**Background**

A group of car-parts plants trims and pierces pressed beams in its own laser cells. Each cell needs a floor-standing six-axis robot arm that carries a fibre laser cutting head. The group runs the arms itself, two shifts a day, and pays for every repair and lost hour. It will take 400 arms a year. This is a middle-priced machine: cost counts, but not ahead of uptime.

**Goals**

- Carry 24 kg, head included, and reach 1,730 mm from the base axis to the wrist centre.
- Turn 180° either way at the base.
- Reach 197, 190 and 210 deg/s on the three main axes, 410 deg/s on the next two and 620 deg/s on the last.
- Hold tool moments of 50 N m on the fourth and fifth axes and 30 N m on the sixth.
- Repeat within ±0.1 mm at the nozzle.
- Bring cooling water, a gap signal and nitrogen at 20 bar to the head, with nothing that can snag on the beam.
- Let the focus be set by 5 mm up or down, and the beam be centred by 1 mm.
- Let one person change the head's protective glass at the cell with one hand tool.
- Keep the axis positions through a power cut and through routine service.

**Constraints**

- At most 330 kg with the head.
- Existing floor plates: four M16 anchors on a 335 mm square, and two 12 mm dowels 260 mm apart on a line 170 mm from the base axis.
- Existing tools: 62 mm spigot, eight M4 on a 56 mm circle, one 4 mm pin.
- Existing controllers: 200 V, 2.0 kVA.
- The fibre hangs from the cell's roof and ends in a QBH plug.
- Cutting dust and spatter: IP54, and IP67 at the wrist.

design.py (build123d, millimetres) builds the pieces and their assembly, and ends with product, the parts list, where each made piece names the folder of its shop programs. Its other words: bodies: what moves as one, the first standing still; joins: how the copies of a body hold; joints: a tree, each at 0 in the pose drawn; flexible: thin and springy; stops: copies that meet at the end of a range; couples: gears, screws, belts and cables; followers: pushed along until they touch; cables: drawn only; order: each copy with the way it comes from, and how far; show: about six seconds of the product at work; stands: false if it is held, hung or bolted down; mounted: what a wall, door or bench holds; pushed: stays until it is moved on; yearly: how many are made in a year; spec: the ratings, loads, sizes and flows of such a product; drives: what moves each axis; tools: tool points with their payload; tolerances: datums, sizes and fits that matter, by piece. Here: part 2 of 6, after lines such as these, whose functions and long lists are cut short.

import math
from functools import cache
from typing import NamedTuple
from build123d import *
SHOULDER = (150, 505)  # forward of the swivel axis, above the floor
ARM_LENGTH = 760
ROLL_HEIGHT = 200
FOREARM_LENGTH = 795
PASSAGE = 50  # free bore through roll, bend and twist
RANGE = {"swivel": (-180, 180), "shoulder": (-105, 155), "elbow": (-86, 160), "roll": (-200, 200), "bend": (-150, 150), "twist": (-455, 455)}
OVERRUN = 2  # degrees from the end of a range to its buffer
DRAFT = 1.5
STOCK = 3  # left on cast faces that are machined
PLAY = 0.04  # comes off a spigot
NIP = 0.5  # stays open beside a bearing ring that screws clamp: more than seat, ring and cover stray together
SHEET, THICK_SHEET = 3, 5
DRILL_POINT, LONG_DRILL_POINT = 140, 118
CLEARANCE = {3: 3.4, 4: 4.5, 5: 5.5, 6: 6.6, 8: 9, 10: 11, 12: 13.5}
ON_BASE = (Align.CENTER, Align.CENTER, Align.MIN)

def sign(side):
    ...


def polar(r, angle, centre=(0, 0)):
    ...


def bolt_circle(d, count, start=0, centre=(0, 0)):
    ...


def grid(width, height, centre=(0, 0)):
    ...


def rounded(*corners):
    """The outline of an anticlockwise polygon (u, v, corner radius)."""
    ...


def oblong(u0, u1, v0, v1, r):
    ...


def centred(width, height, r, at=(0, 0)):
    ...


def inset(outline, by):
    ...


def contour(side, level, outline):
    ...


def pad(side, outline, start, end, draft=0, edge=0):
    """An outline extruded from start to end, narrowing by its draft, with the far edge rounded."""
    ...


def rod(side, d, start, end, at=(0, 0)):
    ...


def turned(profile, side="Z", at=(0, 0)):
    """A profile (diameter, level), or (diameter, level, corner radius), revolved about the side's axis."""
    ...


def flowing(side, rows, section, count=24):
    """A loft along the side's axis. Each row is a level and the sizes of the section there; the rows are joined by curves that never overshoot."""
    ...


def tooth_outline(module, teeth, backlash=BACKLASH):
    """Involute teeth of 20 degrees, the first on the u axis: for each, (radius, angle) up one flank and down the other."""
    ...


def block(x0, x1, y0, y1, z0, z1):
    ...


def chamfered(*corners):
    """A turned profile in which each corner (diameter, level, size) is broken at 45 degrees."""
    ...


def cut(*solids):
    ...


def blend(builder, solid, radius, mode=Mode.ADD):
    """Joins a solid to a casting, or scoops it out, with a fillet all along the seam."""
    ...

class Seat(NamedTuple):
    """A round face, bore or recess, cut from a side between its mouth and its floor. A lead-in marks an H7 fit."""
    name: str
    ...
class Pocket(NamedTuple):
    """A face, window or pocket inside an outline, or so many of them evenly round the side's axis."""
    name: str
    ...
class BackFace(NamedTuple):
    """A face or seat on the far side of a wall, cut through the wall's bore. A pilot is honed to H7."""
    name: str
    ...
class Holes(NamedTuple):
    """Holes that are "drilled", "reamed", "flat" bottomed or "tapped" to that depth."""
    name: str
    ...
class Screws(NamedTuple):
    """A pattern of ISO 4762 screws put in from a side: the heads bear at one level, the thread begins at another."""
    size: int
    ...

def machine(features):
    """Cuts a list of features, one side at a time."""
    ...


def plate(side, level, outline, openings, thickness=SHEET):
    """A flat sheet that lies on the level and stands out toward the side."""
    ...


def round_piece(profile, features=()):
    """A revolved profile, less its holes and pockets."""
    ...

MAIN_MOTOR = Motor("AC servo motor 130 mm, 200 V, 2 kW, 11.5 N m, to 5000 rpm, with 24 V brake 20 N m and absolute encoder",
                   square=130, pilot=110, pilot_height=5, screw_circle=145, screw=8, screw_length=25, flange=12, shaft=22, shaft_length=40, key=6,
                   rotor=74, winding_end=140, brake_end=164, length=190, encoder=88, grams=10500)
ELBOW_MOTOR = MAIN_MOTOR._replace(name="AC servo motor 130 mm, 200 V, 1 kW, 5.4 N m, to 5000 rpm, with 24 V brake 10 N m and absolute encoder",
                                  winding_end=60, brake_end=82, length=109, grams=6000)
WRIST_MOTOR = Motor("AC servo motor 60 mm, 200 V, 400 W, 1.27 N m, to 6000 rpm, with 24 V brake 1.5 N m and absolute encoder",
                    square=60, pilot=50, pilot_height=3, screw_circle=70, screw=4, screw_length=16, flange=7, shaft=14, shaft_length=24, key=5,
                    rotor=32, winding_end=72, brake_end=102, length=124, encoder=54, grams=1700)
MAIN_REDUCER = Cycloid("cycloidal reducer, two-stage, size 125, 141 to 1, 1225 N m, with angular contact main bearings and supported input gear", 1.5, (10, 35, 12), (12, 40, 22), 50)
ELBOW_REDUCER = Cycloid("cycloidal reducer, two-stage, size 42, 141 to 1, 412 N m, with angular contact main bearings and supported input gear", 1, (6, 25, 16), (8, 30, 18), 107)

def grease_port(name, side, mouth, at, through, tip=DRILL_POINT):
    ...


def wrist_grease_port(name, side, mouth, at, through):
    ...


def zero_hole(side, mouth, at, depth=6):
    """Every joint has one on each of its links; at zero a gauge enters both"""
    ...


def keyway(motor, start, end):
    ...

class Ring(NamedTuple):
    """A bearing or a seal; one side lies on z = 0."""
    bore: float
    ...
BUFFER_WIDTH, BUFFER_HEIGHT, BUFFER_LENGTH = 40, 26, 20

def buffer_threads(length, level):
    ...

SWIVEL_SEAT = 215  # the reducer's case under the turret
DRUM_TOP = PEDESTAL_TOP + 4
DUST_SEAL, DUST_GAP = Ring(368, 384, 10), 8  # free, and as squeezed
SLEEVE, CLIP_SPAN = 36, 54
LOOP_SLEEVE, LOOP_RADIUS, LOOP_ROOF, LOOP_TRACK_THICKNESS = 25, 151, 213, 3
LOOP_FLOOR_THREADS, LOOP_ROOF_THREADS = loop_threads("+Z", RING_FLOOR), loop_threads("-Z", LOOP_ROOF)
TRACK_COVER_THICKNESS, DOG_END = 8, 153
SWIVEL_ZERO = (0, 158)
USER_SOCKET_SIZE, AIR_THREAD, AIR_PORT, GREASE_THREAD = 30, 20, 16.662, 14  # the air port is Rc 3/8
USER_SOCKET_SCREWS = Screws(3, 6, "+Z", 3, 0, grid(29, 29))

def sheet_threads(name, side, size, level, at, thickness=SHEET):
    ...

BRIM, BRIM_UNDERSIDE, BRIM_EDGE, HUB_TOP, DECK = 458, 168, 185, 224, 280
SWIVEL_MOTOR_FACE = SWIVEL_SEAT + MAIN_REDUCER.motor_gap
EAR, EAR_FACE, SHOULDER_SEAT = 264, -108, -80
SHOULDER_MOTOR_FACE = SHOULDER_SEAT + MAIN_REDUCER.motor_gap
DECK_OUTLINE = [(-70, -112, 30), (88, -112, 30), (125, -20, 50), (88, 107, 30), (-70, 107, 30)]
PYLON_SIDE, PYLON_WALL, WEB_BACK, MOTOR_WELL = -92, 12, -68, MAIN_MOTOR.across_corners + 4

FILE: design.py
PYLON_ROWS = [  # z; rear and front x on the arm's side; x, y and radius of the nose; front x, y and rear x on the motors' side
    (205, 10, 160, 190, 20, 150, 126, 131, 62),
    (262, 10, 163, 192, 20, 150, 130, 131, 64),
    (300, 12, 180, 206, 16, 150, 150, 124, 70),
    (360, 16, 212, 234, 2, 130, 196, 90, 76),
    (420, 24, 244, 262, -22, 90, 240, 46, 76),
    (465, 30, 264, 277, -46, 50, 258, -6, 70),
    (500, 34, 270, 279, -64, 24, 256, -42, 60),
]
PYLON_POCKET = rounded((104, 296, 12), (140, 296, 14), (204, 376, 12), (104, 376, 12))
WEB = [(-74, 262, 16), (60, 262, 16), (*SHOULDER, EAR / 2 - 4)]
STOP_LAND = rounded((-86, 250, 9), (135, 250, 9), (181, 318, 9), (168, 420, 9), (70, 458, 9), (-12, 408, 9))  # it ties the two stop lugs together
STOP_LENGTH, STOP_WIDTH, STOP_HEIGHT, STOP_SLOT = 44, 42, 32, 5  # the blocks on the lower arm stand in slots, which take the blow off their screws
SHOULDER_STOP_RADIUS, SHOULDER_LUG, SHOULDER_LUG_SIDES = 222, [(170, 0), (246, 0), (246, 22), (170, 110)], (-78, -113)
ZERO_LUG_TOP, ZERO_LUG_FACE, SHOULDER_ZERO = SHOULDER[1] + 176, -68, 158
ZERO_LUG_SCREW = Screws(8, 10, "+Y", ZERO_LUG_FACE, ZERO_LUG_FACE, [(SHOULDER[0], SHOULDER[1] + SHOULDER_ZERO)])  # it keeps the zero hole clean
BOX_UNDERSIDE, BOX_TOP, BOX_SIDE, BOX_WALL = 213, 285, -249, 12
BOX_FOOT = [(0, 0, 218), (*polar(200, -64), 20), (-60, -40, -20), (*polar(200, 148), 20)]
CABLE_BOX = [(-104, -233, 20), (104, -233, 20), (104, -146, 20), (-46, -76, -50), (-116, 112, 20), (-174, 112, 20), (0, 0, 224)]
LID = [(u, v + 3 * (v < -200), r - 1.5) for u, v, r in CABLE_BOX]
LID_SCREWS = Screws(5, 12, "+Z", BOX_TOP + SHEET, BOX_TOP, [(115.5, -225), (115.5, -150), (0, -134.5), (-104.5, -50), (-104.5, 110), (-170, 123.5), polar(215.5, 172), polar(215.5, 203), (-119, -228)])
HARNESS_GROMMET, HARNESS_OUTLET = Ring(SLEEVE, 48, SHEET), (76, -208)
LEAD_GROMMET, LEAD_OUTLET, LEAD_WAYS = Ring(0, 36, SHEET), (-146, 84), bolt_circle(16, 4, 45)
SIDE_PLATE = rounded((-100, 214, 5), (100, 214, 5), (100, 296, 8), (50, 312, 20), (0, 284, 20), (-100, 284, 5))
SIDE_PLATE_SCREWS = Screws(5, 10, "-Y", BOX_SIDE - SHEET, BOX_SIDE, [(x, z) for x in (-90, 0, 90) for z in (222, 276)])
BRIM_HOLES = Holes("range dog holes", "-Z", 6.8, BRIM_UNDERSIDE, 24, [polar(210, a) for a in (-45, -15, 15, 45, 75, 105, 135)])
BOX_FLOOR, BOX_CLIP = HUB_TOP - 1, (-10, -198)
HARNESS_WAY = [(*polar(175.5, 165), 9), (0, 0, 184), (*polar(175.5, 212), 9), (*polar(140, 212), 9), (0, 0, -130), (*polar(140, 166), 9)]  # both sleeves slope up through this
BOX_CLIP_SCREWS = Screws(6, 12, "+Z", BOX_FLOOR + 2, BOX_FLOOR, bolt_circle(CLIP_SPAN, 2, 90, BOX_CLIP))
TRANSPORT_PAD, TRANSPORT_FACE = oblong(5, 120, 232, 276, 6), 137
# A shipping bracket goes on each side of the turret. The centre of mass lies between the two, and their eyes stand above it
TRANSPORT_THREADS = [Holes("transport bracket threads", side, 10, face, 12, grid(86, 26, at), "tapped") for side, face, at in (("+Y", TRANSPORT_FACE, (66, 254)), ("-Y", EAR_FACE + 1, (13, 312)))]
EAR_TOP = SHOULDER[1] + EAR / 2 + 4
SWIVEL_INLET = grease_port("swivel grease inlet", "+Y", TRANSPORT_FACE, (-55, 245), 80, LONG_DRILL_POINT)
SHOULDER_INLET = grease_port("shoulder grease inlet", "+Z", EAR_TOP, (SHOULDER[0], -51), 60, LONG_DRILL_POINT)
TURRET_CUTS = [
    SWIVEL_INLET, SHOULDER_INLET,
    Seat("dust seal track", "-Z", DUST_SEAL.outside + 6, BRIM_UNDERSIDE, DRUM_TOP + DUST_GAP),
    Seat("swivel reducer face", "-Z", MAIN_REDUCER.outside + 17, SWIVEL_SEAT - STOCK, SWIVEL_SEAT),
    Seat("swivel reducer pilot", "-Z", MAIN_REDUCER.pilot, SWIVEL_SEAT, SWIVEL_SEAT + MAIN_REDUCER.pilot_depth + 4, lead_in=1),
    Seat("swivel motor pilot", "-Z", MAIN_MOTOR.pilot, SWIVEL_SEAT + MAIN_REDUCER.pilot_depth + 4, SWIVEL_MOTOR_FACE + STOCK + 1, lead_in=0.5),
    BackFace("swivel motor face", "-Z", MAIN_MOTOR.across_corners + 3, SWIVEL_MOTOR_FACE, MAIN_MOTOR.pilot),
    Holes("swivel motor screws", "-Z", MAIN_MOTOR.screw, SWIVEL_SEAT + MAIN_REDUCER.pilot_depth + 4, 25, bolt_circle(MAIN_MOTOR.screw_circle, 4), "tapped", 26),
    MAIN_REDUCER.case_mount("swivel case screws", "-Z", SWIVEL_SEAT),
    LID_SCREWS.tapped("lid screws"),
    BOX_CLIP_SCREWS.tapped("clip screws")._replace(depth=13),
    Seat("shoulder reducer face", "-Y", MAIN_REDUCER.outside + 3, EAR_FACE, SHOULDER_SEAT, [SHOULDER]),
    Seat("shoulder reducer pilot", "-Y", MAIN_REDUCER.pilot, SHOULDER_SEAT, SHOULDER_SEAT + MAIN_REDUCER.pilot_depth + 4, [SHOULDER], 1),
    Seat("shoulder motor pilot", "-Y", MAIN_MOTOR.pilot, SHOULDER_SEAT + MAIN_REDUCER.pilot_depth + 4, SHOULDER_MOTOR_FACE + STOCK + 1, [SHOULDER], 0.5),
    BackFace("shoulder motor face", "-Y", MAIN_MOTOR.across_corners + 3, SHOULDER_MOTOR_FACE, MAIN_MOTOR.pilot, SHOULDER),
    Holes("shoulder motor screws", "-Y", MAIN_MOTOR.screw, SHOULDER_SEAT + MAIN_REDUCER.pilot_depth + 4, 25, bolt_circle(MAIN_MOTOR.screw_circle, 4, 45, SHOULDER), "tapped", 26),
    MAIN_REDUCER.case_mount("shoulder case screws", "-Y", SHOULDER_SEAT, SHOULDER, MAIN_REDUCER.motor_gap),
    Pocket("side plate seat", "-Y", oblong(-140, 140, 180, 300, 12), BOX_SIDE - 5, BOX_SIDE),
    Pocket("side window", "-Y", oblong(-80, 80, 232, 266, 11), BOX_SIDE, BOX_SIDE + BOX_WALL + 1),
    SIDE_PLATE_SCREWS.tapped("side plate screws", 14),
    *TRANSPORT_THREADS,
    zero_hole("+X", 226, SWIVEL_ZERO, 26),
    zero_hole("+Y", ZERO_LUG_FACE, ZERO_LUG_SCREW.at[0], ZERO_LUG_FACE - EAR_FACE),
    ZERO_LUG_SCREW.tapped("zero lug screw"),
]


def stop_lug(corners, arm_angle, way, axis=(0, 0)):
    """What a buffer meets when the lower arm, turning that way, points along the angle. Corners count along the arm, and on from the buffer's face."""
    points = [polar(STOP_LENGTH / 2 + BUFFER_LENGTH + on, arm_angle + 90 * way, polar(along, arm_angle, axis)) for along, on in corners]
    return rounded(*[(*p, 5) for p in points[::way]])


def pylon_section(rear, outer_front, nose, nose_y, nose_radius, inner_front, inner, inner_rear):
    return rounded((rear, PYLON_SIDE, 6), (outer_front, PYLON_SIDE, 16), (nose, nose_y, nose_radius), (inner_front, inner, 18), (inner_rear, inner, 12))


def pylon_hollow(rear, outer_front, nose, nose_y, nose_radius, inner_front, inner, inner_rear):
    back, side = MOTOR_WELL / 2 + PYLON_WALL, PYLON_SIDE + PYLON_WALL
    return rounded((back, side, 8), (outer_front - PYLON_WALL, side, 8), (nose - PYLON_WALL - 2, nose_y, nose_radius), (inner_front - PYLON_WALL, inner - PYLON_WALL, 8), (back, inner - PYLON_WALL, 8))


def turret_pylon():
    """The body that leans forward from the hub and carries the ear."""
    face = SHOULDER_MOTOR_FACE + STOCK
    with BuildPart() as pylon:
        add(flowing("Z", PYLON_ROWS, pylon_section, 18))
        blend(pylon, turned([(0, EAR_FACE), (EAR, EAR_FACE, 2), (EAR, -58, 12), (226, -33, 12), (192, face, 20), (0, face)], "Y", SHOULDER), 8)
        blend(pylon, pad("Y", PYLON_POCKET, 150, -76, edge=8), 3, Mode.SUBTRACT)
        cut(pad("Y", [(*SHOULDER, 90)], 140, face - 0.5, edge=5))
        cut(pad("Y", oblong(30, 116, 430, 490, 4), 140, face + 0.5))  # no feather edge between the two motors
    return pylon.part


def turret_skin():
    with BuildPart() as skin:
        add(turned([(0, BRIM_UNDERSIDE), (BRIM - 1, BRIM_UNDERSIDE, 2), (BRIM, BRIM_EDGE), (BRIM - 0.4, 190, 3), (392, 190, 6), (386, HUB_TOP, 12), (0, HUB_TOP)]))
        blend(skin, turret_pylon(), 6)
        blend(skin, pad("Z", DECK_OUTLINE, BRIM_EDGE, DECK, DRAFT, 10), 6)
        add([pad("Y", WEB, PYLON_SIDE - 1, WEB_BACK, edge=6), pad("Y", STOP_LAND, PYLON_SIDE + 3, EAR_FACE + 1, edge=5)])
        add(pad("Z", CABLE_BOX, BOX_UNDERSIDE, BOX_TOP, 1.1))
        add(pad("Z", BOX_FOOT, BRIM_EDGE, BOX_UNDERSIDE + 2, DRAFT))
        add(pad("Z", oblong(200, 226, -18, 18, 6), BRIM_UNDERSIDE + 1, DOG_END, 3, 2))  # dog for the swivel's stop
        add(pad("X", centred(64, 44, 16, (0, 248)), 165, 191, 10, 2))  # zero mark pad
        add([pad("Y", outline, 120, TRANSPORT_FACE, edge=2) for outline in (TRANSPORT_PAD, [(*SWIVEL_INLET.at[0], 12)])])
        add(pad("Z", centred(50, 64, 12, (SHOULDER[0], -69)), 608, EAR_TOP, 5, 3))
        add(pad("Y", oblong(SHOULDER[0] - 20, SHOULDER[0] + 20, 620, ZERO_LUG_TOP, 6), EAR_FACE + 1, ZERO_LUG_FACE, edge=3))
        add(turned([(EAR - 10, -88), (EAR + 5, -88, 2), (EAR + 5, -64, 2), (EAR - 10, -64)], "Y", SHOULDER))  # band round the reducer's screws
        add([pad("Y", stop_lug(SHOULDER_LUG, 90 - end + way * OVERRUN, way, SHOULDER), *SHOULDER_LUG_SIDES, edge=1) for end, way in zip(RANGE["shoulder"], (1, -1))])
    return skin.part


def reducer_room(seat, way):
    """What is cored out for a main reducer and its motor's pilot, as a profile from the seat on."""
    pilot, motor = MAIN_REDUCER.pilot - 2 * STOCK, MAIN_MOTOR.pilot - 2 * STOCK
    floor = seat + way * (MAIN_REDUCER.pilot_depth + 4 - STOCK)
    return [(pilot, seat - way * STOCK), (pilot, floor), (motor, floor), (motor, seat + way * (MAIN_REDUCER.motor_gap + STOCK + 1))]


def turret_rooms():
    with BuildPart() as cable_room:
        add(pad("Z", inset(CABLE_BOX, BOX_WALL + 2), BOX_TOP + 15, BOX_FLOOR, edge=4))
        cut(turned([(0, 190), (262, 190), (256, 252, 8), (0, 252)]))
    with BuildPart() as rooms:
        well = SWIVEL_MOTOR_FACE + STOCK
        add(turned([(0, 160), (364, 160), (362, LOOP_ROOF, 6), (270, LOOP_ROOF), (265, SWIVEL_SEAT + 2), (256, SWIVEL_SEAT + 2), (250, SWIVEL_SEAT - STOCK), *reducer_room(SWIVEL_SEAT, 1), (0, well + 1)]))
        add(turned([(0, well), (MOTOR_WELL, well), (MOTOR_WELL, 454, 45), (50, 484), (0, 484)]))  # the motor lifts clear of its gear
        add([pad("Z", [(x, y, 9), (x - 24, y, 9)], DECK + 20, 640) for x, y in bolt_circle(MAIN_MOTOR.screw_circle, 4)[::3]])  # ways for the key
        add(flowing("Z", PYLON_ROWS[1:4], pylon_hollow, 6))
        add(pad("Z", [(140, -52, 16), (153, 10, 22), (122, 84, 16), (0, 0, -127)], 200, 250, edge=6))
        add(cable_room.part)
        add(pad("Z", HARNESS_WAY, 205, 260))
        add(turned([(0, EAR_FACE - 10), (240, EAR_FACE - 10), (240, SHOULDER_SEAT - STOCK), *reducer_room(SHOULDER_SEAT, 1), (0, SHOULDER_MOTOR_FACE + STOCK + 1)], "Y", SHOULDER))
    return rooms.part


def make_turret():
    with BuildPart() as turret:
        add(turret_skin())
        cut(turret_rooms())
        machine([BRIM_HOLES, LOOP_ROOF_THREADS, *TURRET_CUTS])
    return turret.part


LID_OPENINGS = [*LID_SCREWS.bores(), [(*HARNESS_OUTLET, HARNESS_GROMMET.outside / 2)], [(*LEAD_OUTLET, LEAD_GROMMET.outside / 2)]]


def make_cable_box_lid():
    return plate("+Z", BOX_TOP, LID, LID_OPENINGS)


def make_cable_box_side_plate():
    return plate("-Y", BOX_SIDE, SIDE_PLATE, SIDE_PLATE_SCREWS.bores())


# ---------------------------------------------------------------- lower arm
ELBOW = (0, ARM_LENGTH)
ARM_BACK, ARM_WALL = -226, 9
ARM_ROWS = [  # z, outer and inner y, rear and front x
    (-10, -165, -120, -104, 104),
    (45, -195, -119, -103, 98),
    (92, -221, -118, -102, 89),
    (115, ARM_BACK, -118, -101, 84),
    (185, ARM_BACK, -119, -99, 63),
    (210, ARM_BACK, -123, -99, 56),
    (280, ARM_BACK, -143, -98, 42),
    (310, ARM_BACK, -146, -98, 38),
    (450, ARM_BACK, -147, -98, 34),
    (560, ARM_BACK, -144, -92, 37),
    (625, -223, -133, -83, 46),
    (655, -210, -125, -80, 52),
    (715, -173, -113, -76, 66),
    (772, -138, -110, -73, 73),
]
SHOULDER_DISC, SHOULDER_DISC_FACE, SHOULDER_DISC_BACK = 244, -114, -178
ELBOW_DISC, ELBOW_DISC_FACE, ELBOW_DISC_BACK = 170, -105, -148
ELBOW_SEAT = -77
SHOULDER_OUTPUT, ELBOW_OUTPUT = SHOULDER_SEAT - MAIN_REDUCER.output, ELBOW_SEAT - ELBOW_REDUCER.output
SHOULDER_SCREW_FACE, ELBOW_SCREW_FACE = SHOULDER_OUTPUT - MAIN_REDUCER.carrier_screw[2], ELBOW_OUTPUT - ELBOW_REDUCER.carrier_screw[2]
CORE_HOLES, CORE_HOLE = [(-33, 300), (-33, 435)], 56
ARM_BOSS = 22
ARM_BOSS_THREADS = [Holes("equipment threads", "+Y", 6, face, 10, [(rear, z), (front, z)], "tapped") for z, face, rear, front in ((266, -133, -72, 18), (480, -140, -76, 8))]
ELBOW_STOP_RADIUS = 110
STOP_SEATS = {"Shoulder": ((0, SHOULDER_STOP_RADIUS), SHOULDER_DISC_FACE - 2), "Elbow": ((0, ARM_LENGTH - ELBOW_STOP_RADIUS), ELBOW_DISC_FACE + 2)}
STOP_SCREWS = Screws(10, 40, "+Z", STOP_HEIGHT - 7, 0, grid(22, 21))
CLIP_SEAT, CLIPS = ARM_BACK - 2, [(-32, 260), (-32, 440)]
CLIP_SCREWS = Screws(6, 12, "-Y", CLIP_SEAT - 2, CLIP_SEAT, [(x + way * CLIP_SPAN / 2, z) for x, z in CLIPS for way in (-1, 1)])
ARM_CLAMPS = [(-76, 150), (54, 150), (-68, 368), (5, 368), (-62, 590), (14, 590)]
ARM_HOLES = [Holes("clamping holes", side, 6.8, level, 50, ARM_CLAMPS) for side, level in (("-Y", ARM_BACK), ("+Y", SHOULDER_DISC_FACE))]
ARM_CUTS = [
    Seat("shoulder face", "+Y", SHOULDER_DISC + 6, SHOULDER_DISC_FACE + STOCK, SHOULDER_DISC_FACE),
    Seat("room for the shoulder reducer", "+Y", MAIN_REDUCER.body + 4, SHOULDER_DISC_FACE, SHOULDER_OUTPUT + 4 + STOCK),
    Seat("floor of that room", "+Y", MAIN_REDUCER.body + 4, SHOULDER_OUTPUT + 4 + STOCK, SHOULDER_OUTPUT + 4),
    Seat("shoulder carrier pilot", "+Y", MAIN_REDUCER.carrier, SHOULDER_OUTPUT + 4, SHOULDER_OUTPUT, lead_in=1),
    Seat("elbow face", "+Y", ELBOW_DISC + 2, ELBOW_DISC_FACE + 2 + STOCK, ELBOW_DISC_FACE, [ELBOW]),
    Seat("room for the elbow reducer", "+Y", ELBOW_REDUCER.body + 4, ELBOW_DISC_FACE, ELBOW_OUTPUT + 3, [ELBOW]),
    Seat("elbow carrier pilot", "+Y", ELBOW_REDUCER.carrier, ELBOW_OUTPUT + 3, ELBOW_OUTPUT, [ELBOW], 0.5),
    *[feature for at, level in STOP_SEATS.values() for feature in (
        Pocket("stop seat", "+Y", centred(86, 52, 11, at), level + STOCK, level),
        Pocket("stop slot", "+Y", centred(STOP_LENGTH + 0.1, STOP_WIDTH + 10, 6.5, at), level, level - STOP_SLOT),
        STOP_SCREWS.tapped("stop screws")._replace(side="+Y", mouth=level - STOP_SLOT, at=[(at[0] + u, at[1] + v) for u, v in STOP_SCREWS.at]))],
    zero_hole("+Y", SHOULDER_DISC_FACE, (0, SHOULDER_ZERO)),
    *ARM_BOSS_THREADS,
    zero_hole("-X", -ELBOW_DISC / 2, (-114, ARM_LENGTH)),
    Seat("shoulder screw face", "-Y", 160, SHOULDER_SCREW_FACE - STOCK - 3, SHOULDER_SCREW_FACE),
    Seat("elbow screw face", "-Y", 108, ELBOW_SCREW_FACE - STOCK - 3, ELBOW_SCREW_FACE, [ELBOW]),
    MAIN_REDUCER.carrier_mount("shoulder carrier screws", "-Y", SHOULDER_SCREW_FACE),
    ELBOW_REDUCER.carrier_mount("elbow carrier screws", "-Y", ELBOW_SCREW_FACE, ELBOW),
    grease_port("shoulder grease port", "-Y", SHOULDER_SCREW_FACE, (0, 0), 24),
    grease_port("elbow grease port", "-Y", ELBOW_SCREW_FACE, ELBOW, 20),
    *[Pocket("clip seat", "-Y", centred(100, 40, 12, at), CLIP_SEAT - STOCK, CLIP_SEAT) for at in CLIPS],
    CLIP_SCREWS.tapped("clip screws")._replace(depth=16),
]


def arm_section(outer, inner, rear, front, wall=0):
    """A rounded box that leans in both ways from the parting at x = 0."""
    lean = math.tan(math.radians(DRAFT))
    corners = ((rear, outer - rear * lean, 13), (0, outer, 200), (front, outer + front * lean, 13), (front, inner - front * lean, 13), (0, inner, 200), (rear, inner + rear * lean, 13))
    return inset(rounded(*corners), wall)


def lower_arm_skin():
    with BuildPart() as skin:
        add(flowing("Z", ARM_ROWS, arm_section, 36))
        add(pad("Y", [(0, 0, SHOULDER_DISC / 2)], SHOULDER_DISC_FACE + STOCK, SHOULDER_DISC_BACK, edge=12))
        add(pad("Y", [(0, 0, SHOULDER_DISC / 2 - 1), (14, 160, 52)], -121, SHOULDER_DISC_BACK + 2, edge=14))  # the disc runs out into the arm's front
        blend(skin, pad("Y", [(*ELBOW, ELBOW_DISC / 2)], ELBOW_DISC_FACE + STOCK, ELBOW_DISC_BACK, edge=8), 5)
        add([pad("X", oblong(-150, level + STOCK, z - 24, z + 24, 4), 0, x, DRAFT, 2) for (_, z), level in STOP_SEATS.values() for x in (-36, 36)])
        add([pad("X", oblong(-150, ELBOW_DISC_FACE - 4, 664, 687, 4), 0, x, DRAFT, 2) for x in (-30, 30)])  # it ties the elbow's stop seat to the disc
        add(pad("Y", [(0, SHOULDER_ZERO, 14)], -126, SHOULDER_DISC_FACE, 10))
        add([pad("X", oblong(CLIP_SEAT - STOCK, ARM_BACK + 8, z - 14, z + 14, 4), 0, x + end, 1.1, 2) for x, z in CLIPS for end in (-41, 41)])
        add([pad("Y", [(*at, ARM_BOSS / 2)], pair.mouth - 14, pair.mouth, 10, 2) for pair in ARM_BOSS_THREADS for at in pair.at])
    return skin.part


def lower_arm_rooms():
    with BuildPart() as rooms:
        add(flowing("Z", ARM_ROWS, lambda *sizes: arm_section(*sizes, ARM_WALL), 36))
        add(pad("X", rounded((-240, 112, 5), (-146, 112, 12), (-151, 250, 8), (-100, 250, 5), (-100, 625, 5), (-138, 625, 8), (-148, 684, 10), (-240, 684, 5)), -130, 130), mode=Mode.INTERSECT)
        add([rod("Y", CORE_HOLE, -170, -125, at) for at in CORE_HOLES])
        add(turned([(0, -240), (190, -240), (172, SHOULDER_SCREW_FACE - STOCK, 5), (0, SHOULDER_SCREW_FACE - STOCK)], "Y"))
        for reducer, floor, at in ((MAIN_REDUCER, SHOULDER_OUTPUT + 4, (0, 0)), (ELBOW_REDUCER, ELBOW_OUTPUT + 3, ELBOW)):
            add(pad("Y", [(*at, reducer.body / 2 + 2 - STOCK)], -95, floor + STOCK, edge=3))
        add(turned([(0, -240), (130, -240), (118, ELBOW_SCREW_FACE - STOCK, 4), (0, ELBOW_SCREW_FACE - STOCK)], "Y", ELBOW))
    return rooms.part


def make_lower_arm():
    with BuildPart() as arm:
        add(lower_arm_skin())
        cut(lower_arm_rooms())
        machine(ARM_HOLES + ARM_CUTS)
    return arm.part


STOP_BLOCK = centred(STOP_LENGTH, STOP_WIDTH, 3)
STOP_BLOCK_THREADS = buffer_threads(STOP_LENGTH, STOP_HEIGHT - BUFFER_HEIGHT / 2)
STOP_BLOCK_CUTS = [STOP_SCREWS.sunk("screws", STOP_HEIGHT), STOP_SCREWS.clear("screws"), *STOP_BLOCK_THREADS]


def make_stop_block():
    with BuildPart() as stop:
        add(pad("Z", STOP_BLOCK, 0, STOP_HEIGHT))
        machine(STOP_BLOCK_CUTS)
    return stop.part


def make_harness_clip():
    """A saddle clip; the sleeve runs along Y."""
    r = SLEEVE / 2
    with BuildPart() as clip:
        add(pad("Y", [(0, r, r + 2), (0, -r, r + 2)], -12, 12))
        Box(CLIP_SPAN + 12, 24, 2, align=ON_BASE)
        cut(pad("Y", [(0, r, r), (0, -r, r)], -13, 13), block(-50, 50, -13, 13, -50, 0))
        with GridLocations(CLIP_SPAN, 0, 2, 1):
            Hole(CLEARANCE[6] / 2)
    return clip.part


# ---------------------------------------------------------------- elbow housing and roll drive
ROLL = (0, ROLL_HEIGHT)
ELBOW_MOTOR_FACE = ELBOW_SEAT + ELBOW_REDUCER.motor_gap
BARREL, BARREL_REAR, BARREL_FRONT = 160, 140, 280
NECK = [(8, 0, 88), (264, 126, 12), (260, 190, 12), (160, 190, 12), (97, 140, -50)]
NECK_SIDE = -65
SIDE_BOX, SIDE_BOX_FACE, COVER_TOP = oblong(143, 277, 116, 278, 34), -110, -146
COVER_CENTRE = (210, 197)
COVER_SCREWS = Screws(5, 16, "-Y", SIDE_BOX_FACE - 6, SIDE_BOX_FACE, [*grid(70, 140, COVER_CENTRE), (154, 197), (266, 197)])
USER_PLATE, USER_PLATE_FACE = rounded((108, 12, 8), (140, 12, 8), (226, 94, 8), (212, 112, 8), (108, 112, 8)), 34
USER_PLATE_SCREWS = Screws(4, 12, "+Y", USER_PLATE_FACE + SHEET, USER_PLATE_FACE, [(115, 19), (214, 96), (115, 105), (176, 55)])
ARM_SOCKET, AIR_OUTLET = (172, 86), (134, 52)
TOP_PADS, TOP_PAD_FACE = (167, 239), ROLL_HEIGHT + 83
VALVE_SCREWS = Screws(6, 12, "+Z", TOP_PAD_FACE + 3, TOP_PAD_FACE, [(x, y) for x in TOP_PADS for y in (-48, 48)])
SIDE_PAD_THREADS = Holes("side pad threads", "+Y", 6, 83, 9, [(231, ROLL_HEIGHT + z) for z in (-18, 18)], "tapped")
BRACKET_SEAT = NECK_SIDE - 3
BRACKET_SCREWS = Screws(6, 16, "-Y", BRACKET_SEAT - SHEET, BRACKET_SEAT, [(146, 68), (146, 94)])
ROLL_REDUCER = "strain wave reducer, flat large-bore unit 40, 50 to 1, 96 N m, bore 56"
ROLL_REDUCER_RATIO, ROLL_REDUCER_FLANGE, ROLL_REDUCER_BODY, ROLL_REDUCER_PILOT, ROLL_OUTPUT, ROLL_OUTPUT_SIZE = 50, 8, 124, 110, 36, 116
ROLL_BEARING, ROLL_SEAL, TUBE_SEAL = Ring(90, 130, 16), Ring(100, 120, 12), Ring(54, 68, 7)
ROLL_BEARING_AT = BARREL_FRONT - 2 - ROLL_BEARING.width
RETAINER_LENGTH, FOREARM_ROOT = 16, 299
GEAR_CASE_REAR, GEAR_CASE_FACE, GEAR_CASE_FLANGE = 53, BARREL_REAR - ROLL_REDUCER_FLANGE, 122
ROLL_MOTOR_AT, ROLL_MOTOR_FACE = 90, -56
GEAR_CASE_CIRCLE = bolt_circle(145, 8, 180)[1:]
GEAR_CASE_SCREWS = Screws(6, 30, "-X", GEAR_CASE_FLANGE, BARREL_REAR, [(y, z + ROLL_HEIGHT) for y, z in GEAR_CASE_CIRCLE])
RETAINER_SCREWS = Screws(5, 20, "+Z", RETAINER_LENGTH - 5.5, 0, bolt_circle(145, 8, 22.5))
HOUSING_HOLES = Holes("clamping holes", "+Y", 6.8, ELBOW_MOTOR_FACE + STOCK, 72, [polar(96, a) for a in (100, 180, 230, 275)])
ELBOW_INLET = grease_port("elbow grease inlet", "-X", -114, (-5, 12), 40, LONG_DRILL_POINT)
ELBOW_LUG, ELBOW_LUG_TOP = [(60, 0), (123, 0), (123, 20), (46, 42)], ELBOW_SEAT - 23
FIN_SIDES, BRACE_LUG_SIDES, BRACE_LUG = (-16, 6), (-20, 4), polar(128, -84)

# The wrist motors' leads are a harness of their own, which plugs into a block under the cable cover. Phases and earth, brake, and encoder each have their own keyed plug.
# The leads are drawn in from the motors' end with their crimped contacts bare, and these are then latched into the plugs' housings
SHELF, COUPLER_AT, COUPLER_ROWS, COUPLER_FACE, COUPLER_REACH = -80, (207, 249), (23, 8), 16, 36
COUPLER_PLUGS = {"power": (27, 9.6, 11.6), "brake": (15.5, 5.4, 11.6), "encoder": (6, 9.6, 8.3)}  # to each side of the middle; width, height
COUPLER_SCREWS = Screws(4, 12, "+Z", 3, 0, bolt_circle(36, 2))
HOUSING_CUTS = [
    ELBOW_INLET,
    zero_hole("-X", -87, (-66, 0)),
    COUPLER_SCREWS.tapped("lead coupler screws", 14)._replace(side="-Y", mouth=SHELF, depth=12, at=[(COUPLER_AT[0] + u, COUPLER_AT[1] + v) for u, v in COUPLER_SCREWS.at]),
    Seat("elbow reducer face", "-Y", 174, ELBOW_LUG_TOP - 1, ELBOW_SEAT),
    Seat("elbow reducer pilot", "-Y", ELBOW_REDUCER.pilot, ELBOW_SEAT, ELBOW_SEAT + 26, lead_in=1),
    BackFace("elbow motor pilot", "-Y", ELBOW_MOTOR.pilot, ELBOW_MOTOR_FACE - 8, ELBOW_MOTOR.pilot - 4 * STOCK, width=12, pilot=True),
    ELBOW_REDUCER.case_mount("elbow case screws", "-Y", ELBOW_SEAT),
    Pocket("cover seat", "-Y", centred(144, 172, 12, COVER_CENTRE), SIDE_BOX_FACE - STOCK, SIDE_BOX_FACE),
    COVER_SCREWS.tapped("cover screws"),
    Pocket("bracket seat", "-Y", oblong(126, 182, 48, 112, 11), BRACKET_SEAT - STOCK, BRACKET_SEAT),
    BRACKET_SCREWS.tapped("bracket screws", 20)._replace(depth=18),
    Seat("elbow motor face", "+Y", 180, ELBOW_MOTOR_FACE + STOCK, ELBOW_MOTOR_FACE),
    Pocket("way for the roll drive past the stop lug", "+Y", oblong(-45, 55, ROLL_HEIGHT - BARREL / 2 - 2, 165, 11), 0, -50),
    Seat("mouth of the elbow motor pilot", "+Y", ELBOW_MOTOR.pilot + 0.4, ELBOW_MOTOR_FACE, ELBOW_MOTOR_FACE - 1, lead_in=0.5),
    ELBOW_MOTOR.mount("elbow motor screws", "+Y", ELBOW_MOTOR_FACE),
    Pocket("user plate seat", "+Y", inset(USER_PLATE, -3), USER_PLATE_FACE + STOCK, USER_PLATE_FACE),
    USER_PLATE_SCREWS.tapped("user plate screws"),
    SIDE_PAD_THREADS,
    Holes("lifting eye", "+Y", 14, FIN_SIDES[1], FIN_SIDES[1] - FIN_SIDES[0] + 2, [(-97, 65)]),
    Holes("shipping brace hole", "+Y", CLEARANCE[8], BRACE_LUG_SIDES[1], BRACE_LUG_SIDES[1] - BRACE_LUG_SIDES[0] + 2, [BRACE_LUG]),
    Seat("barrel front", "+X", BARREL + 8, BARREL_FRONT + STOCK, BARREL_FRONT, [ROLL]),
    Seat("roll bearing seat", "+X", ROLL_BEARING.outside, BARREL_FRONT, ROLL_BEARING_AT, [ROLL], 0.5),
    Seat("bearing shoulder", "+X", 119, ROLL_BEARING_AT, ROLL_BEARING_AT - 14, [ROLL]),
    Holes("retainer screws", "+X", 5, BARREL_FRONT, 12, [(y, z + ROLL_HEIGHT) for y, z in RETAINER_SCREWS.at], "tapped"),
    BackFace("roll reducer pilot", "+X", ROLL_REDUCER_BODY, BARREL_REAR + 26, 116, ROLL, 30, pilot=True),
    BackFace("barrel rear", "+X", BARREL + 4, BARREL_REAR, 116, ROLL, 16),
    GEAR_CASE_SCREWS.tapped("gear case screws"),
    VALVE_SCREWS.tapped("equipment threads"),
]


def elbow_housing_skin():
    with BuildPart() as skin:
        add([pad("Y", NECK, 0, NECK_SIDE, DRAFT, 9), pad("Y", NECK, 0, ELBOW_MOTOR_FACE + 1, DRAFT, 6)])
        blend(skin, rod("X", BARREL, BARREL_REAR - STOCK, BARREL_FRONT + STOCK, ROLL), 8)
        blend(skin, turned([(0, ELBOW_SEAT - STOCK), (170, ELBOW_SEAT - STOCK), (178, -38, 20), (208, -16, 10), (209, 0), (207, ELBOW_MOTOR_FACE + STOCK, 3), (0, ELBOW_MOTOR_FACE + STOCK)], "Y"), 8)
        blend(skin, pad("Y", SIDE_BOX, 0, SIDE_BOX_FACE - STOCK, DRAFT), 4)
        add(pad("Y", inset(USER_PLATE, -1), 0, USER_PLATE_FACE + STOCK, DRAFT))
        add(pad("Y", oblong(131, 177, 54, 108, 8), NECK_SIDE + 20, BRACKET_SEAT - STOCK, 3))
        add([pad("Y", stop_lug(ELBOW_LUG, way * OVERRUN - 90 - end, way), 0, ELBOW_LUG_TOP, 1.1, 1) for end, way in zip(RANGE["elbow"], (1, -1))])
        add([pad("Y", rounded((-114, -8, 6), (-40, -8, 6), (-40, 82, 6), (-114, 82, 6)), 0, y, 3, 2) for y in FIN_SIDES])  # lifting fin
        add([pad("Y", [(*polar(90, -84), 22), (*BRACE_LUG, 12)], 0, y, 3, 2) for y in BRACE_LUG_SIDES])  # lug for the shipping brace
        add([pad("Z", [(x, -48, 15), (x, 48, 15)], ROLL_HEIGHT + 40, TOP_PAD_FACE, 4, 2) for x in TOP_PADS])
        add(pad("Y", [(*p, 15) for p in SIDE_PAD_THREADS.at], 60, SIDE_PAD_THREADS.mouth, 4, 2))
    return skin.part


def elbow_housing_rooms():
    pilot, motor, rear, front = ELBOW_REDUCER.pilot - 2 * STOCK, ELBOW_MOTOR.pilot - 2 * STOCK, ROLL_REDUCER_BODY - 2 * STOCK, ROLL_BEARING.outside - 2 * STOCK
    shoulder = ROLL_BEARING_AT + STOCK
    with BuildPart() as rooms:
        add(turned([(0, -100), (pilot, -100), (pilot, -54), (156, -46, 6), (162, 6, 8), (motor, 10), (motor, 50), (0, 50)], "Y"))
        add(turned([(0, 120), (rear, 120), (rear, 162), (140, 168, 4), (140, 246, 4), (113, 251), (113, shoulder), (front, shoulder), (front, 300), (0, 300)], "X", ROLL))
        add(pad("Y", oblong(170, 244, 134, 260, 18), -30, SIDE_BOX_FACE - 20))
        cut(pad("X", oblong(SHELF, SHELF + 10, COUPLER_AT[1] - COUPLER_FACE, 270, 3), 165, 250))
        add(pad("Y", rounded((102, -16, 6), (244, 110, 8), (244, 160, 8), (174, 160, 8), (164, 104, 10), (76, 64, 8)), 19, -53, edge=5))
        add(pad("Y", [(*AIR_OUTLET, 18), (*ARM_SOCKET, 22)], 0, 55))
    return rooms.part


def make_elbow_housing():
    with BuildPart() as housing:
        add(elbow_housing_skin())
        cut(elbow_housing_rooms())
        machine([HOUSING_HOLES, *HOUSING_CUTS])
    return housing.part


GEAR_CASE_HOLES = Holes("clamping holes", "+X", 6.6, GEAR_CASE_FACE, 14, [polar(72.5, a) for a in (22.5, 112.5, 247.5)])
GEAR_CASE_CUTS = [
    GEAR_CASE_HOLES,
    Seat("joint face", "+X", BARREL + 8, GEAR_CASE_FACE + STOCK, GEAR_CASE_FACE),
    Seat("reducer pilot", "+X", ROLL_REDUCER_PILOT, GEAR_CASE_FACE, GEAR_CASE_FACE - 4, lead_in=0.5),
    Seat("rear face", "-X", 112, GEAR_CASE_REAR - STOCK, GEAR_CASE_REAR),
    Seat("seal seat", "-X", TUBE_SEAL.outside, GEAR_CASE_REAR, GEAR_CASE_REAR + TUBE_SEAL.width, lead_in=0.5),
    Seat("passage", "-X", TUBE_SEAL.bore + 3, GEAR_CASE_REAR + TUBE_SEAL.width, GEAR_CASE_REAR + 13),
    Holes("screw seats", "-X", 13, GEAR_CASE_FLANGE - 4, 4, GEAR_CASE_CIRCLE, "flat"),
    GEAR_CASE_SCREWS.clear("screws")._replace(side="+X", mouth=GEAR_CASE_FACE, depth=14, at=GEAR_CASE_CIRCLE),
    Pocket("motor face", "-Y", oblong(40, ROLL_MOTOR_AT + 30.5, -42, 42, 6), -BARREL / 2, ROLL_MOTOR_FACE),
    Seat("motor pilot", "-Y", WRIST_MOTOR.pilot, ROLL_MOTOR_FACE, -36, [(ROLL_MOTOR_AT, 0)], 0.5),
    WRIST_MOTOR.mount("motor screws", "-Y", ROLL_MOTOR_FACE, (ROLL_MOTOR_AT, 0)),
]
ROLL_GREASE_PORTS = [wrist_grease_port("grease inlet", "+Y", 62.7, (106, 0), 19), wrist_grease_port("grease outlet", "+Z", 61.5, (76, 0), 19)]


def gear_case_skin():
    face = GEAR_CASE_FACE + STOCK
    with BuildPart() as skin:
        add(turned([(0, face), (BARREL, face), (BARREL - 1, GEAR_CASE_FLANGE - 2, 2), (126, GEAR_CASE_FLANGE - 2, 2), (121, GEAR_CASE_REAR + 1, 10),
                    (92, GEAR_CASE_REAR + 1), (88, GEAR_CASE_REAR - STOCK), (0, GEAR_CASE_REAR - STOCK)], "X"))
        add(pad("X", oblong(ROLL_MOTOR_FACE - 5, -20, -34, 34, 5), face, GEAR_CASE_REAR + 3, 1.1, 2))
    return skin.part


def gear_case_room():
    return turned([(0, 150), (105, 150), (104, GEAR_CASE_FACE - 7, 2), (92, GEAR_CASE_FACE - 10, 3), (88, GEAR_CASE_REAR + 10, 4), (0, GEAR_CASE_REAR + 10)], "X")


def make_roll_gear_case():
    with BuildPart() as case:
        add(gear_case_skin())
        cut(gear_case_room())
        machine(GEAR_CASE_CUTS + ROLL_GREASE_PORTS)
    return case.part


COVER_GROMMET, COVER_INLET = Ring(32, 40, 5), (204, 176)
CABLE_COVER_CUTS = [
    Pocket("joint face", "+Y", inset(SIDE_BOX, -70), SIDE_BOX_FACE + STOCK, SIDE_BOX_FACE),
    COVER_SCREWS.sunk("screws", COVER_SCREWS.head - 3),
    COVER_SCREWS.clear("screws"),
    Seat("grommet hole", "-Y", COVER_GROMMET.outside, COVER_TOP, COVER_TOP + 7, [COVER_INLET]),
]


def cable_cover_skin():
    with BuildPart() as skin:
        add(pad("Y", inset(SIDE_BOX, 3), SIDE_BOX_FACE + STOCK, COVER_SCREWS.head - 1.5, 3, 2))
        blend(skin, pad("Y", centred(98, 126, 28, COVER_CENTRE), SIDE_BOX_FACE, COVER_TOP, 12, 12), 2)
    return skin.part


def cable_cover_room():
    return pad("Y", centred(91, 119, 24, COVER_CENTRE), SIDE_BOX_FACE + 8, COVER_TOP + COVER_GROMMET.width, 12, 7)


def make_cable_cover():
    with BuildPart() as cover:
        add(cable_cover_skin())
        cut(cable_cover_room())
        machine(CABLE_COVER_CUTS)
    return cover.part


USER_PLATE_OPENINGS = [*USER_PLATE_SCREWS.bores(), [(*ARM_SOCKET, USER_SOCKET_SIZE / 2 + 0.3)], [(*AIR_OUTLET, AIR_THREAD / 2 + 0.3)]]
USER_PLATE_THREADS = [sheet_threads("user socket", "+Y", 3, USER_PLATE_FACE + SHEET, [(ARM_SOCKET[0] + u, ARM_SOCKET[1] + v) for u, v in USER_SOCKET_SCREWS.at])]


def make_user_plate():
    with BuildPart() as sheet:
        add(plate("+Y", USER_PLATE_FACE, USER_PLATE, USER_PLATE_OPENINGS))
        machine(USER_PLATE_THREADS)
    return sheet.part


BRACKET_FRONT, BRACKET_END, BRACKET_FOOT, BRACKET_TAIL, BRACKET_BEND = 176, -266, 133, 96, 3
BRACKET_LOW, BRACKET_MID, BRACKET_HIGH, BRACKET_RISE = 57, 105, 132, (-150, -196)
BRACKET_TIES, BRACKET_TIE = [*BRACKET_SCREWS.at, (108, 74), (108, 118), (146, 118)], 12


def make_harness_bracket():
    """A channel of sheet: a foot on the housing, a web across, and a tail to which the harness is tied."""
    outside = oblong(0, BRACKET_FRONT, BRACKET_END, BRACKET_SEAT, BRACKET_BEND + SHEET)
    with BuildPart() as bracket:
        add(pad("Z", outside, BRACKET_LOW, BRACKET_HIGH))
        cut(pad("Z", inset(outside, SHEET), 0, 200), block(-1, BRACKET_TAIL, -300, 0, 0, 200), block(-1, BRACKET_FOOT, -150, 0, 0, 200))
        with BuildSketch(Plane.YZ):
            Polygon((BRACKET_RISE[0], BRACKET_MID), (0, BRACKET_MID), (0, BRACKET_HIGH), (BRACKET_RISE[1], BRACKET_HIGH), align=None)
        extrude(amount=200, mode=Mode.SUBTRACT)
        machine([BRACKET_SCREWS.clear("screws"), Holes("cable ties and key", "-Y", BRACKET_TIE, BRACKET_END, SHEET, BRACKET_TIES)])
    return bracket.part


def make_cable_tie():
    """Round the sleeve, and through the two upper holes of the bracket's tail; its lock is left off"""
    (left, level), (right, _) = BRACKET_TIES[-2:]
    loop = [(left + 5, BRACKET_END + 1, 1), (right - 5, BRACKET_END + 1, 1), (128.5, -244, SLEEVE / 2 + 0.5)]
    return plate("+Z", level - 2.4, inset(loop, -1.3), [loop], 4.8)


VALVE_BLOCK, VALVE_PORTS = (176, 230), [(y, TOP_PAD_FACE + 24) for y in (-27, -9, 9, 27)]
AMPLIFIER_SIDE, AMPLIFIER_PORT = -58, (203, TOP_PAD_FACE + 62)


def make_valve_unit():
    """Cutting gas valve, water manifold and the gap sensor's amplifier: three bought units drawn as one"""
    with BuildPart() as unit:
        add(pad("Z", oblong(TOP_PADS[0] - 8, TOP_PADS[1] + 8, -56, 56, 6), TOP_PAD_FACE, VALVE_SCREWS.head))
        add(pad("Z", oblong(*VALVE_BLOCK, -38, 38, 4), VALVE_SCREWS.head, TOP_PAD_FACE + 42, edge=2))
        add(pad("Z", oblong(182, 224, AMPLIFIER_SIDE, -10, 3), TOP_PAD_FACE + 40, TOP_PAD_FACE + 112, edge=2))
        add([rod("X", 12, VALVE_BLOCK[0] - 12, VALVE_BLOCK[1] + 12, p) for p in VALVE_PORTS])
        machine([VALVE_SCREWS.clear("screws")])
    return unit.part


ROLL_OUTPUT_SCREWS = Screws(4, 14, "+Z", ROLL_OUTPUT + 8, ROLL_OUTPUT, bolt_circle(107, 12, 15))
ROLL_INPUT_SEAT, ROLL_INPUT_SHOULDER, ROLL_OUTPUT_PILOT = 64, -13, 70


def make_roll_reducer_housing():
    flange, pilot, body = -ROLL_REDUCER_FLANGE, ROLL_REDUCER_PILOT - PLAY, ROLL_REDUCER_BODY - PLAY
    profile = [(68.1, -11), (pilot, -11), (pilot, flange), (BARREL, flange), (BARREL, 0), (body, 0), (body, 31), (body - 2, 32), (ROLL_OUTPUT_SIZE + 0.1, 32),
               (ROLL_OUTPUT_SIZE + 0.1, 22.9), (106, 22.9), (106, 16), (101.2, 16), (101.2, 0), (68.1, 0), (68.1, -2.9), (76.1, -2.9), (76.1, -8.1), (68.1, -8.1)]
    return round_piece(profile, [Holes("screws", "+Z", CLEARANCE[6], 0, ROLL_REDUCER_FLANGE, GEAR_CASE_CIRCLE)])


def make_roll_reducer_flexspline():
    profile = [(56, 23), (99, 23), (99, 2), (101, 2), (101, 23), (ROLL_OUTPUT_SIZE, 23), (ROLL_OUTPUT_SIZE, ROLL_OUTPUT),
               (ROLL_OUTPUT_PILOT, ROLL_OUTPUT), (ROLL_OUTPUT_PILOT, ROLL_OUTPUT - 4), (56, ROLL_OUTPUT - 4)]
    return round_piece(profile, [ROLL_OUTPUT_SCREWS.tapped()])


def make_roll_reducer_wave_generator():
    return round_piece([(56, -22), (ROLL_INPUT_SEAT, -22), (ROLL_INPUT_SEAT, ROLL_INPUT_SHOULDER), (68, ROLL_INPUT_SHOULDER), (68, -8), (76, -8), (76, -3), (68, -3),
                        (68, 4), (98.8, 4), (98.8, 14), (68, 14), (68, 21), (56, 21)])


BEVEL_MODULE, BEVEL_PINION, BEVEL_WHEEL, BEVEL_FACE, BEVEL_SPIRAL = 1.5, 30, 51, 8, 35
BEVEL_SHIM = Ring(ROLL_INPUT_SEAT, 72, 0.5)  # picked for the wheel's mounting distance; the pinion is locked on its shaft against a gauge
BEVEL_WHEEL_BACK, BEVEL_WHEEL_HUB = BARREL_REAR + ROLL_INPUT_SHOULDER - BEVEL_SHIM.width - ROLL_MOTOR_AT, 76
BEVEL_PINION_BACK, BEVEL_PINION_HUB = -ROLL_MOTOR_FACE - 4, 26


def bevel_gear(teeth, mate, hand):
    """Spiral bevel teeth on their cone; the apex is the origin and the gear lies along +z."""
    cone, pitch = math.atan2(teeth, mate), BEVEL_MODULE * teeth / 2
    distance, spread = pitch / math.sin(cone), 1 / math.cos(cone)
    flank = [(r - pitch * spread, a * spread) for r, a in tooth_outline(BEVEL_MODULE, teeth * spread, 0.12)[0]]
    heel = [[Vector(*polar(pitch + h * math.cos(cone), a + 360 * k / teeth), distance * math.cos(cone) - h * math.sin(cone)) for h, a in flank] for k in range(teeth)]
    toe, root = 1 - BEVEL_FACE / distance, heel[0][0]
    rim = 2 * math.hypot(root.X, root.Y)
    sunk = [[p + (Vector(0, 0, distance * spread) - p).normalized() * 0.5 if i in (0, 7) else p for i, p in enumerate(tooth)] for tooth in heel]
    wind = hand * math.degrees(math.tan(math.radians(BEVEL_SPIRAL))) / math.sin(cone)
    cut_teeth = [Solid.make_loft([Wire.make_polygon([on_back_plane(p, tooth) * f for p in tooth]).rotate(Axis.Z, wind * math.log(f))
                                  for f in (0.995, (1 + toe) / 2, toe + 0.005)]) for tooth in sunk]
    return [turned([(0, root.Z * toe), (rim * toe, root.Z * toe), (rim, root.Z), (rim - 3, root.Z + 1.5), (0, root.Z + 1.5)]), *cut_teeth]


def on_back_plane(point, tooth):
    """Moves a point along its ray from the apex into the plane that stands square on the tooth."""
    middle = sum(tooth, Vector()) / len(tooth)
    return point * (middle.dot(middle) / point.dot(middle))


def make_roll_bevel_wheel():
    with BuildPart() as wheel:
        add(bevel_gear(BEVEL_WHEEL, BEVEL_PINION, 1))
        add(rod("Z", BEVEL_WHEEL_HUB, 25.5, BEVEL_WHEEL_BACK))
        cut(rod("Z", 56, 0, 50), rod("Z", ROLL_INPUT_SEAT, BEVEL_WHEEL_BACK - 10, 50), rod("X", 4, -50, 50, (0, BEVEL_WHEEL_BACK - 4.5)))
    return wheel.part


def make_roll_bevel_pinion():
    with BuildPart() as pinion:
        add(bevel_gear(BEVEL_PINION, BEVEL_WHEEL, -1))
        add(rod("Z", BEVEL_PINION_HUB, 38, BEVEL_PINION_BACK))
        cut(rod("Z", WRIST_MOTOR.shaft, 0, 60), keyway(WRIST_MOTOR, 0, 60), rod("X", 4, -20, 0, (0, BEVEL_PINION_BACK - 5)))
    return pinion.part


# The roll shaft, its sleeve and the tube have z along the elbow housing's x
ROOT_CIRCLE = bolt_circle(71, 10)
ROOT_CABLE_HOLES, ROOT_CABLE_HOLE = ROOT_CIRCLE[2:4], 12  # a lead's bare contacts pass beside the other lead
ROOT_GROMMET_LENGTH, WRIST_LEADS = 12, [(5, -1.8), (3.5, 2.5)]  # power with brake, and encoder: size, and place in a hole
ROOT_SCREWS = Screws(8, 30, "+X", 316, FOREARM_ROOT + 3, ROOT_CIRCLE[:2] + ROOT_CIRCLE[4:])
# The spacer is ground to the gap measured between reducer and shaft, so that neither the reducer nor the front bearing is strained.
ROLL_SPACER, SPACER_AT = 2.5, BARREL_REAR + ROLL_OUTPUT
ROLL_SPACER_OUTLINE, ROLL_SPACER_OPENINGS = [(0, 0, 59)], [*ROLL_OUTPUT_SCREWS.bores(), [(0, 0, ROLL_OUTPUT_PILOT / 2 + 0.2)]]
SHAFT_REAR, SHAFT_FRONT, SHAFT_COLLAR = SPACER_AT + ROLL_SPACER, ROOT_SCREWS.face, ROLL_BEARING_AT - 6
SHAFT_FLANGE, SHAFT_WAIST, TUBE_END = BARREL_REAR + ROLL_OUTPUT_SCREWS.head, 61, SPACER_AT + 12
ROLL_SHAFT = chamfered((TUBE_SEAL.bore, SPACER_AT - 3, 0.5), (ROLL_OUTPUT_PILOT - PLAY, SPACER_AT - 3, 0.5), (ROLL_OUTPUT_PILOT - PLAY, SHAFT_REAR), (ROLL_OUTPUT_SIZE, SHAFT_REAR),
                       (ROLL_OUTPUT_SIZE, SHAFT_FLANGE), (SHAFT_WAIST, SHAFT_FLANGE), (SHAFT_WAIST, SHAFT_COLLAR), (98, SHAFT_COLLAR), (98, ROLL_BEARING_AT), (ROLL_BEARING.bore, ROLL_BEARING_AT),
                       (ROLL_BEARING.bore, ROLL_BEARING_AT + ROLL_BEARING.width), (ROLL_BEARING.bore - PLAY, ROLL_BEARING_AT + ROLL_BEARING.width + 1),
                       (ROLL_BEARING.bore - PLAY, SHAFT_FRONT, 0.5), (PASSAGE, SHAFT_FRONT, 1), (PASSAGE, TUBE_END), (TUBE_SEAL.bore, TUBE_END))
ROLL_SHAFT_CUTS = [
    Holes("forearm screws", "+Z", ROOT_SCREWS.size, SHAFT_FRONT, 19, ROOT_SCREWS.at, "tapped"),
    Holes("cable ways", "+Z", ROOT_CABLE_HOLE, SHAFT_FRONT, SHAFT_FRONT - SHAFT_COLLAR + 1, ROOT_CABLE_HOLES),
    Holes("reducer screws", "-Z", CLEARANCE[4], SHAFT_REAR, 9, ROLL_OUTPUT_SCREWS.at),
]
TUBE_GRIP = 0.09  # interference in the shaft
PASSAGE_TUBE = chamfered((PASSAGE, GEAR_CASE_REAR, 0.5), (TUBE_SEAL.bore + TUBE_GRIP, GEAR_CASE_REAR, 0.5), (TUBE_SEAL.bore + TUBE_GRIP, TUBE_END, 0.5), (PASSAGE, TUBE_END))
ROLL_SHIM = Ring(ROLL_BEARING.bore, ROLL_SEAL.bore, 1)  # peeled to suit from twice this, so that the forearm clamps the inner ring
SLEEVE_END = FOREARM_ROOT - ROLL_SHIM.width
SEAL_SLEEVE = chamfered((ROLL_BEARING.bore, BARREL_FRONT - 2, 0.5), (ROLL_SEAL.bore, BARREL_FRONT - 2, 1), (ROLL_SEAL.bore, SLEEVE_END, 1), (ROLL_BEARING.bore, SLEEVE_END, 0.5))
RETAINER = chamfered((114, -2), (ROLL_BEARING.outside - PLAY, -2, 0.4), (ROLL_BEARING.outside - PLAY, NIP), (BARREL, NIP), (BARREL, RETAINER_LENGTH, 1),
                     (ROLL_SEAL.outside, RETAINER_LENGTH, 0.8), (ROLL_SEAL.outside, RETAINER_LENGTH - ROLL_SEAL.width), (114, RETAINER_LENGTH - ROLL_SEAL.width))
RETAINER_CUTS = [RETAINER_SCREWS.sunk("screws", RETAINER_LENGTH), RETAINER_SCREWS.clear("screws"), zero_hole("-Y", -BARREL / 2, (0, RETAINER_LENGTH / 2))]


def make_roll_shaft():
    return round_piece(ROLL_SHAFT, ROLL_SHAFT_CUTS)


def make_roll_spacer():
    return plate("+Z", SPACER_AT, ROLL_SPACER_OUTLINE, ROLL_SPACER_OPENINGS, ROLL_SPACER)


def make_root_grommet():
    return plate("+Z", 0, [(0, 0, ROOT_CABLE_HOLE / 2)], [[(0, v, d / 2) for d, v in WRIST_LEADS]], ROOT_GROMMET_LENGTH)


def make_lead_coupler():
    """With its twelve plugs, which look along -Y."""
    with BuildPart() as coupler:
        add([pad("Z", oblong(-24, 24, -12, 5, 3), 0, COUPLER_SCREWS.head), pad("Z", oblong(-33, 33, -COUPLER_FACE, -5, 1), 0, 31)])
        add([pad("Y", centred(width, height, 0.5, (way * u, row)), -COUPLER_FACE, -COUPLER_REACH) for u, width, height in COUPLER_PLUGS.values() for way in (-1, 1) for row in COUPLER_ROWS])
        machine([COUPLER_SCREWS.clear("screws")])
    return coupler.part


def make_passage_tube():
    return round_piece(PASSAGE_TUBE)


def make_seal_sleeve():
    return round_piece(SEAL_SLEEVE)


def make_roll_bearing_retainer():
    return round_piece(RETAINER, RETAINER_CUTS)


# ---------------------------------------------------------------- forearm
WRIST = (FOREARM_LENGTH, 0)
CHEEK_END = 57
CHEEK = [(312, -12, 10), (352, 38, 60), (500, -250, -260), (*WRIST, CHEEK_END), (497, -80, 200), (368, 80, 40), (317, 70, 15)]
CHEEK_ROOM = [(320, -4, 6.5), *inset(CHEEK[1:6], 11.5), (320, 68.5, 6.5)]
BEND_SIDE, TWIST_SIDE = -78, 82  # the faces under the covers
BEND_COVER, TWIST_COVER, COVER_WALL = -86, 96, 3
BEND_FLOOR, TWIST_FLOOR = -70, 72
FORK, FORK_ROOT, FORK_RADIUS = (-64.8, 67), 702, 40  # both inner faces are milled
TUNNEL_ROWS = [(313, 45, -45, 39), (400, 45, -45, 39), (500, 45, -80, 39), (525, 47, -85, 44), (565, 56, -90, 72), (605, 60, -90, 85), (660, 61, -90, 74), (730, 61, -90, 58)]  # x, half width, floor, roof
BELT_PITCH, BELT_WIDTH, MOTOR_PULLEY_TEETH, WRIST_MOTOR_HEIGHT = 5, 9, 24, 77
MOTOR_PLATE_THICKNESS = THICK_SHEET
BELT_OFFSET = 17.75  # from a motor's flange to the middle of its belt


class BeltDrive(NamedTuple):
    """A wrist motor in the hump and its toothed belt to the bend axis"""
    side: str
    motor_face: float
    belt_teeth: int
    pulley_teeth: int

    radii = property(lambda self: [n * BELT_PITCH / math.tau for n in (MOTOR_PULLEY_TEETH, self.pulley_teeth)])
    motor = property(lambda self: (FOREARM_LENGTH - math.sqrt(self.span ** 2 - WRIST_MOTOR_HEIGHT ** 2), WRIST_MOTOR_HEIGHT))
    slope = property(lambda self: -math.degrees(math.asin(WRIST_MOTOR_HEIGHT / self.span)))
    belt_level = property(lambda self: self.motor_face + sign(self.side) * BELT_OFFSET)

    @property
    def span(self):
        straight = BELT_PITCH * (self.belt_teeth - (MOTOR_PULLEY_TEETH + self.pulley_teeth) / 2) / 2
        return straight - (self.radii[1] - self.radii[0]) ** 2 / (2 * straight)

    @property
    def plate_screws(self):
        return Screws(4, 12, self.side, self.motor_face + sign(self.side) * MOTOR_PLATE_THICKNESS, self.motor_face, [(self.motor[0] + u, self.motor[1] + v) for u, v in MOTOR_PLATE_SLOTS])


BEND_BELT, TWIST_BELT = BeltDrive("-Y", -58, 190, 24), BeltDrive("+Y", 68, 162, 36)
MOTOR_PLATE = rounded((-51, -30, 4), (51, -30, 4), (51, 6, 4), (29, 30, 4), (-29, 30, 4), (-51, 6, 4))
MOTOR_PLATE_SLOTS = grid(87, 20, (0, -12))
MOTOR_PLATE_OPENINGS = [[(0, 0, WRIST_MOTOR.pilot / 2 + 0.15)], *[[(u - 2, v, 2.25), (u + 2, v, 2.25)] for u, v in MOTOR_PLATE_SLOTS]]
MOTOR_PLATE_THREADS = [sheet_threads("motor screws", "+Z", WRIST_MOTOR.screw, MOTOR_PLATE_THICKNESS, WRIST_MOTOR.screws.at, MOTOR_PLATE_THICKNESS)]
BELT_MOTOR_SCREWS = WRIST_MOTOR.screws._replace(length=12)
BEND_REDUCER = "strain wave reducer, size 25 with full-length cup, 80 to 1, 63 N m, with sealed crossed roller bearing and supported input shaft"  # its cup lies in the wrist's ear
BEND_REDUCER_RATIO, BEND_REDUCER_SEAT, BEND_REDUCER_PILOT, BEND_REDUCER_BODY = 80, -65, 64, 82
BEND_HOUSING_CIRCLE = 73
BEND_HOUSING_SCREWS = Screws(4, 12, "-Y", BEND_FLOOR, BEND_REDUCER_SEAT, bolt_circle(BEND_HOUSING_CIRCLE, 8, BEND_BELT.slope, WRIST))
# The trunnion sits on a land in the belt room, where the cheek is 9 thick; its screws stand between the belt's spans and outside them
TRUNNION_PILOT, TRUNNION_FLANGE, TRUNNION_SEAT, TRUNNION_CIRCLE = 56, 80, 76, bolt_circle(71, 6, 30 + TWIST_BELT.slope)
TRUNNION_SCREWS = Screws(4, 12, "+Y", TRUNNION_SEAT + 3, TRUNNION_SEAT, [(FOREARM_LENGTH + u, v) for u, v in TRUNNION_CIRCLE])
TWIST_ROOM = [*CHEEK_ROOM[:3], (706, 21.5, 43.5), *CHEEK_ROOM[4:]]


def rim_points():
    """Where the cover screws stand: 7 inside the cheek's edge, nearest to these places."""
    line = contour("Z", 0, inset(CHEEK, 7))
    wanted = [(335, 105), (431, 120), (528, 118), (610, 100), (690, 80), (770, 62), (850, 8), (828, -46), (745, -45), (655, -22), (565, 0), (475, 10), (385, -15), (302, 18)]
    return [tuple(round(c, 1) for c in tuple(line.closest_points(Vertex(*p, 0))[0])[:2]) for p in wanted]


RIM_POINTS = rim_points()
BEND_COVER_SCREWS = Screws(4, 12, "-Y", BEND_SIDE - 4, BEND_SIDE, RIM_POINTS)
TWIST_COVER_SCREWS = Screws(4, 16, "+Y", TWIST_SIDE + 8, TWIST_SIDE, RIM_POINTS)
RIM_DRILL_DEPTH = 11.2  # their holes stay blind beside the fork
LEAD_HOLE, LEAD_BUSH = (372, 14), Ring(9, 13, 8)
LEAD_TROUGH, TROUGH_FLOOR = rounded((322, -4, 8), (384, -2, 20), (430, 19, 40), (524, 22, 6), (524, 47, 6), (322, 47, 8)), 55
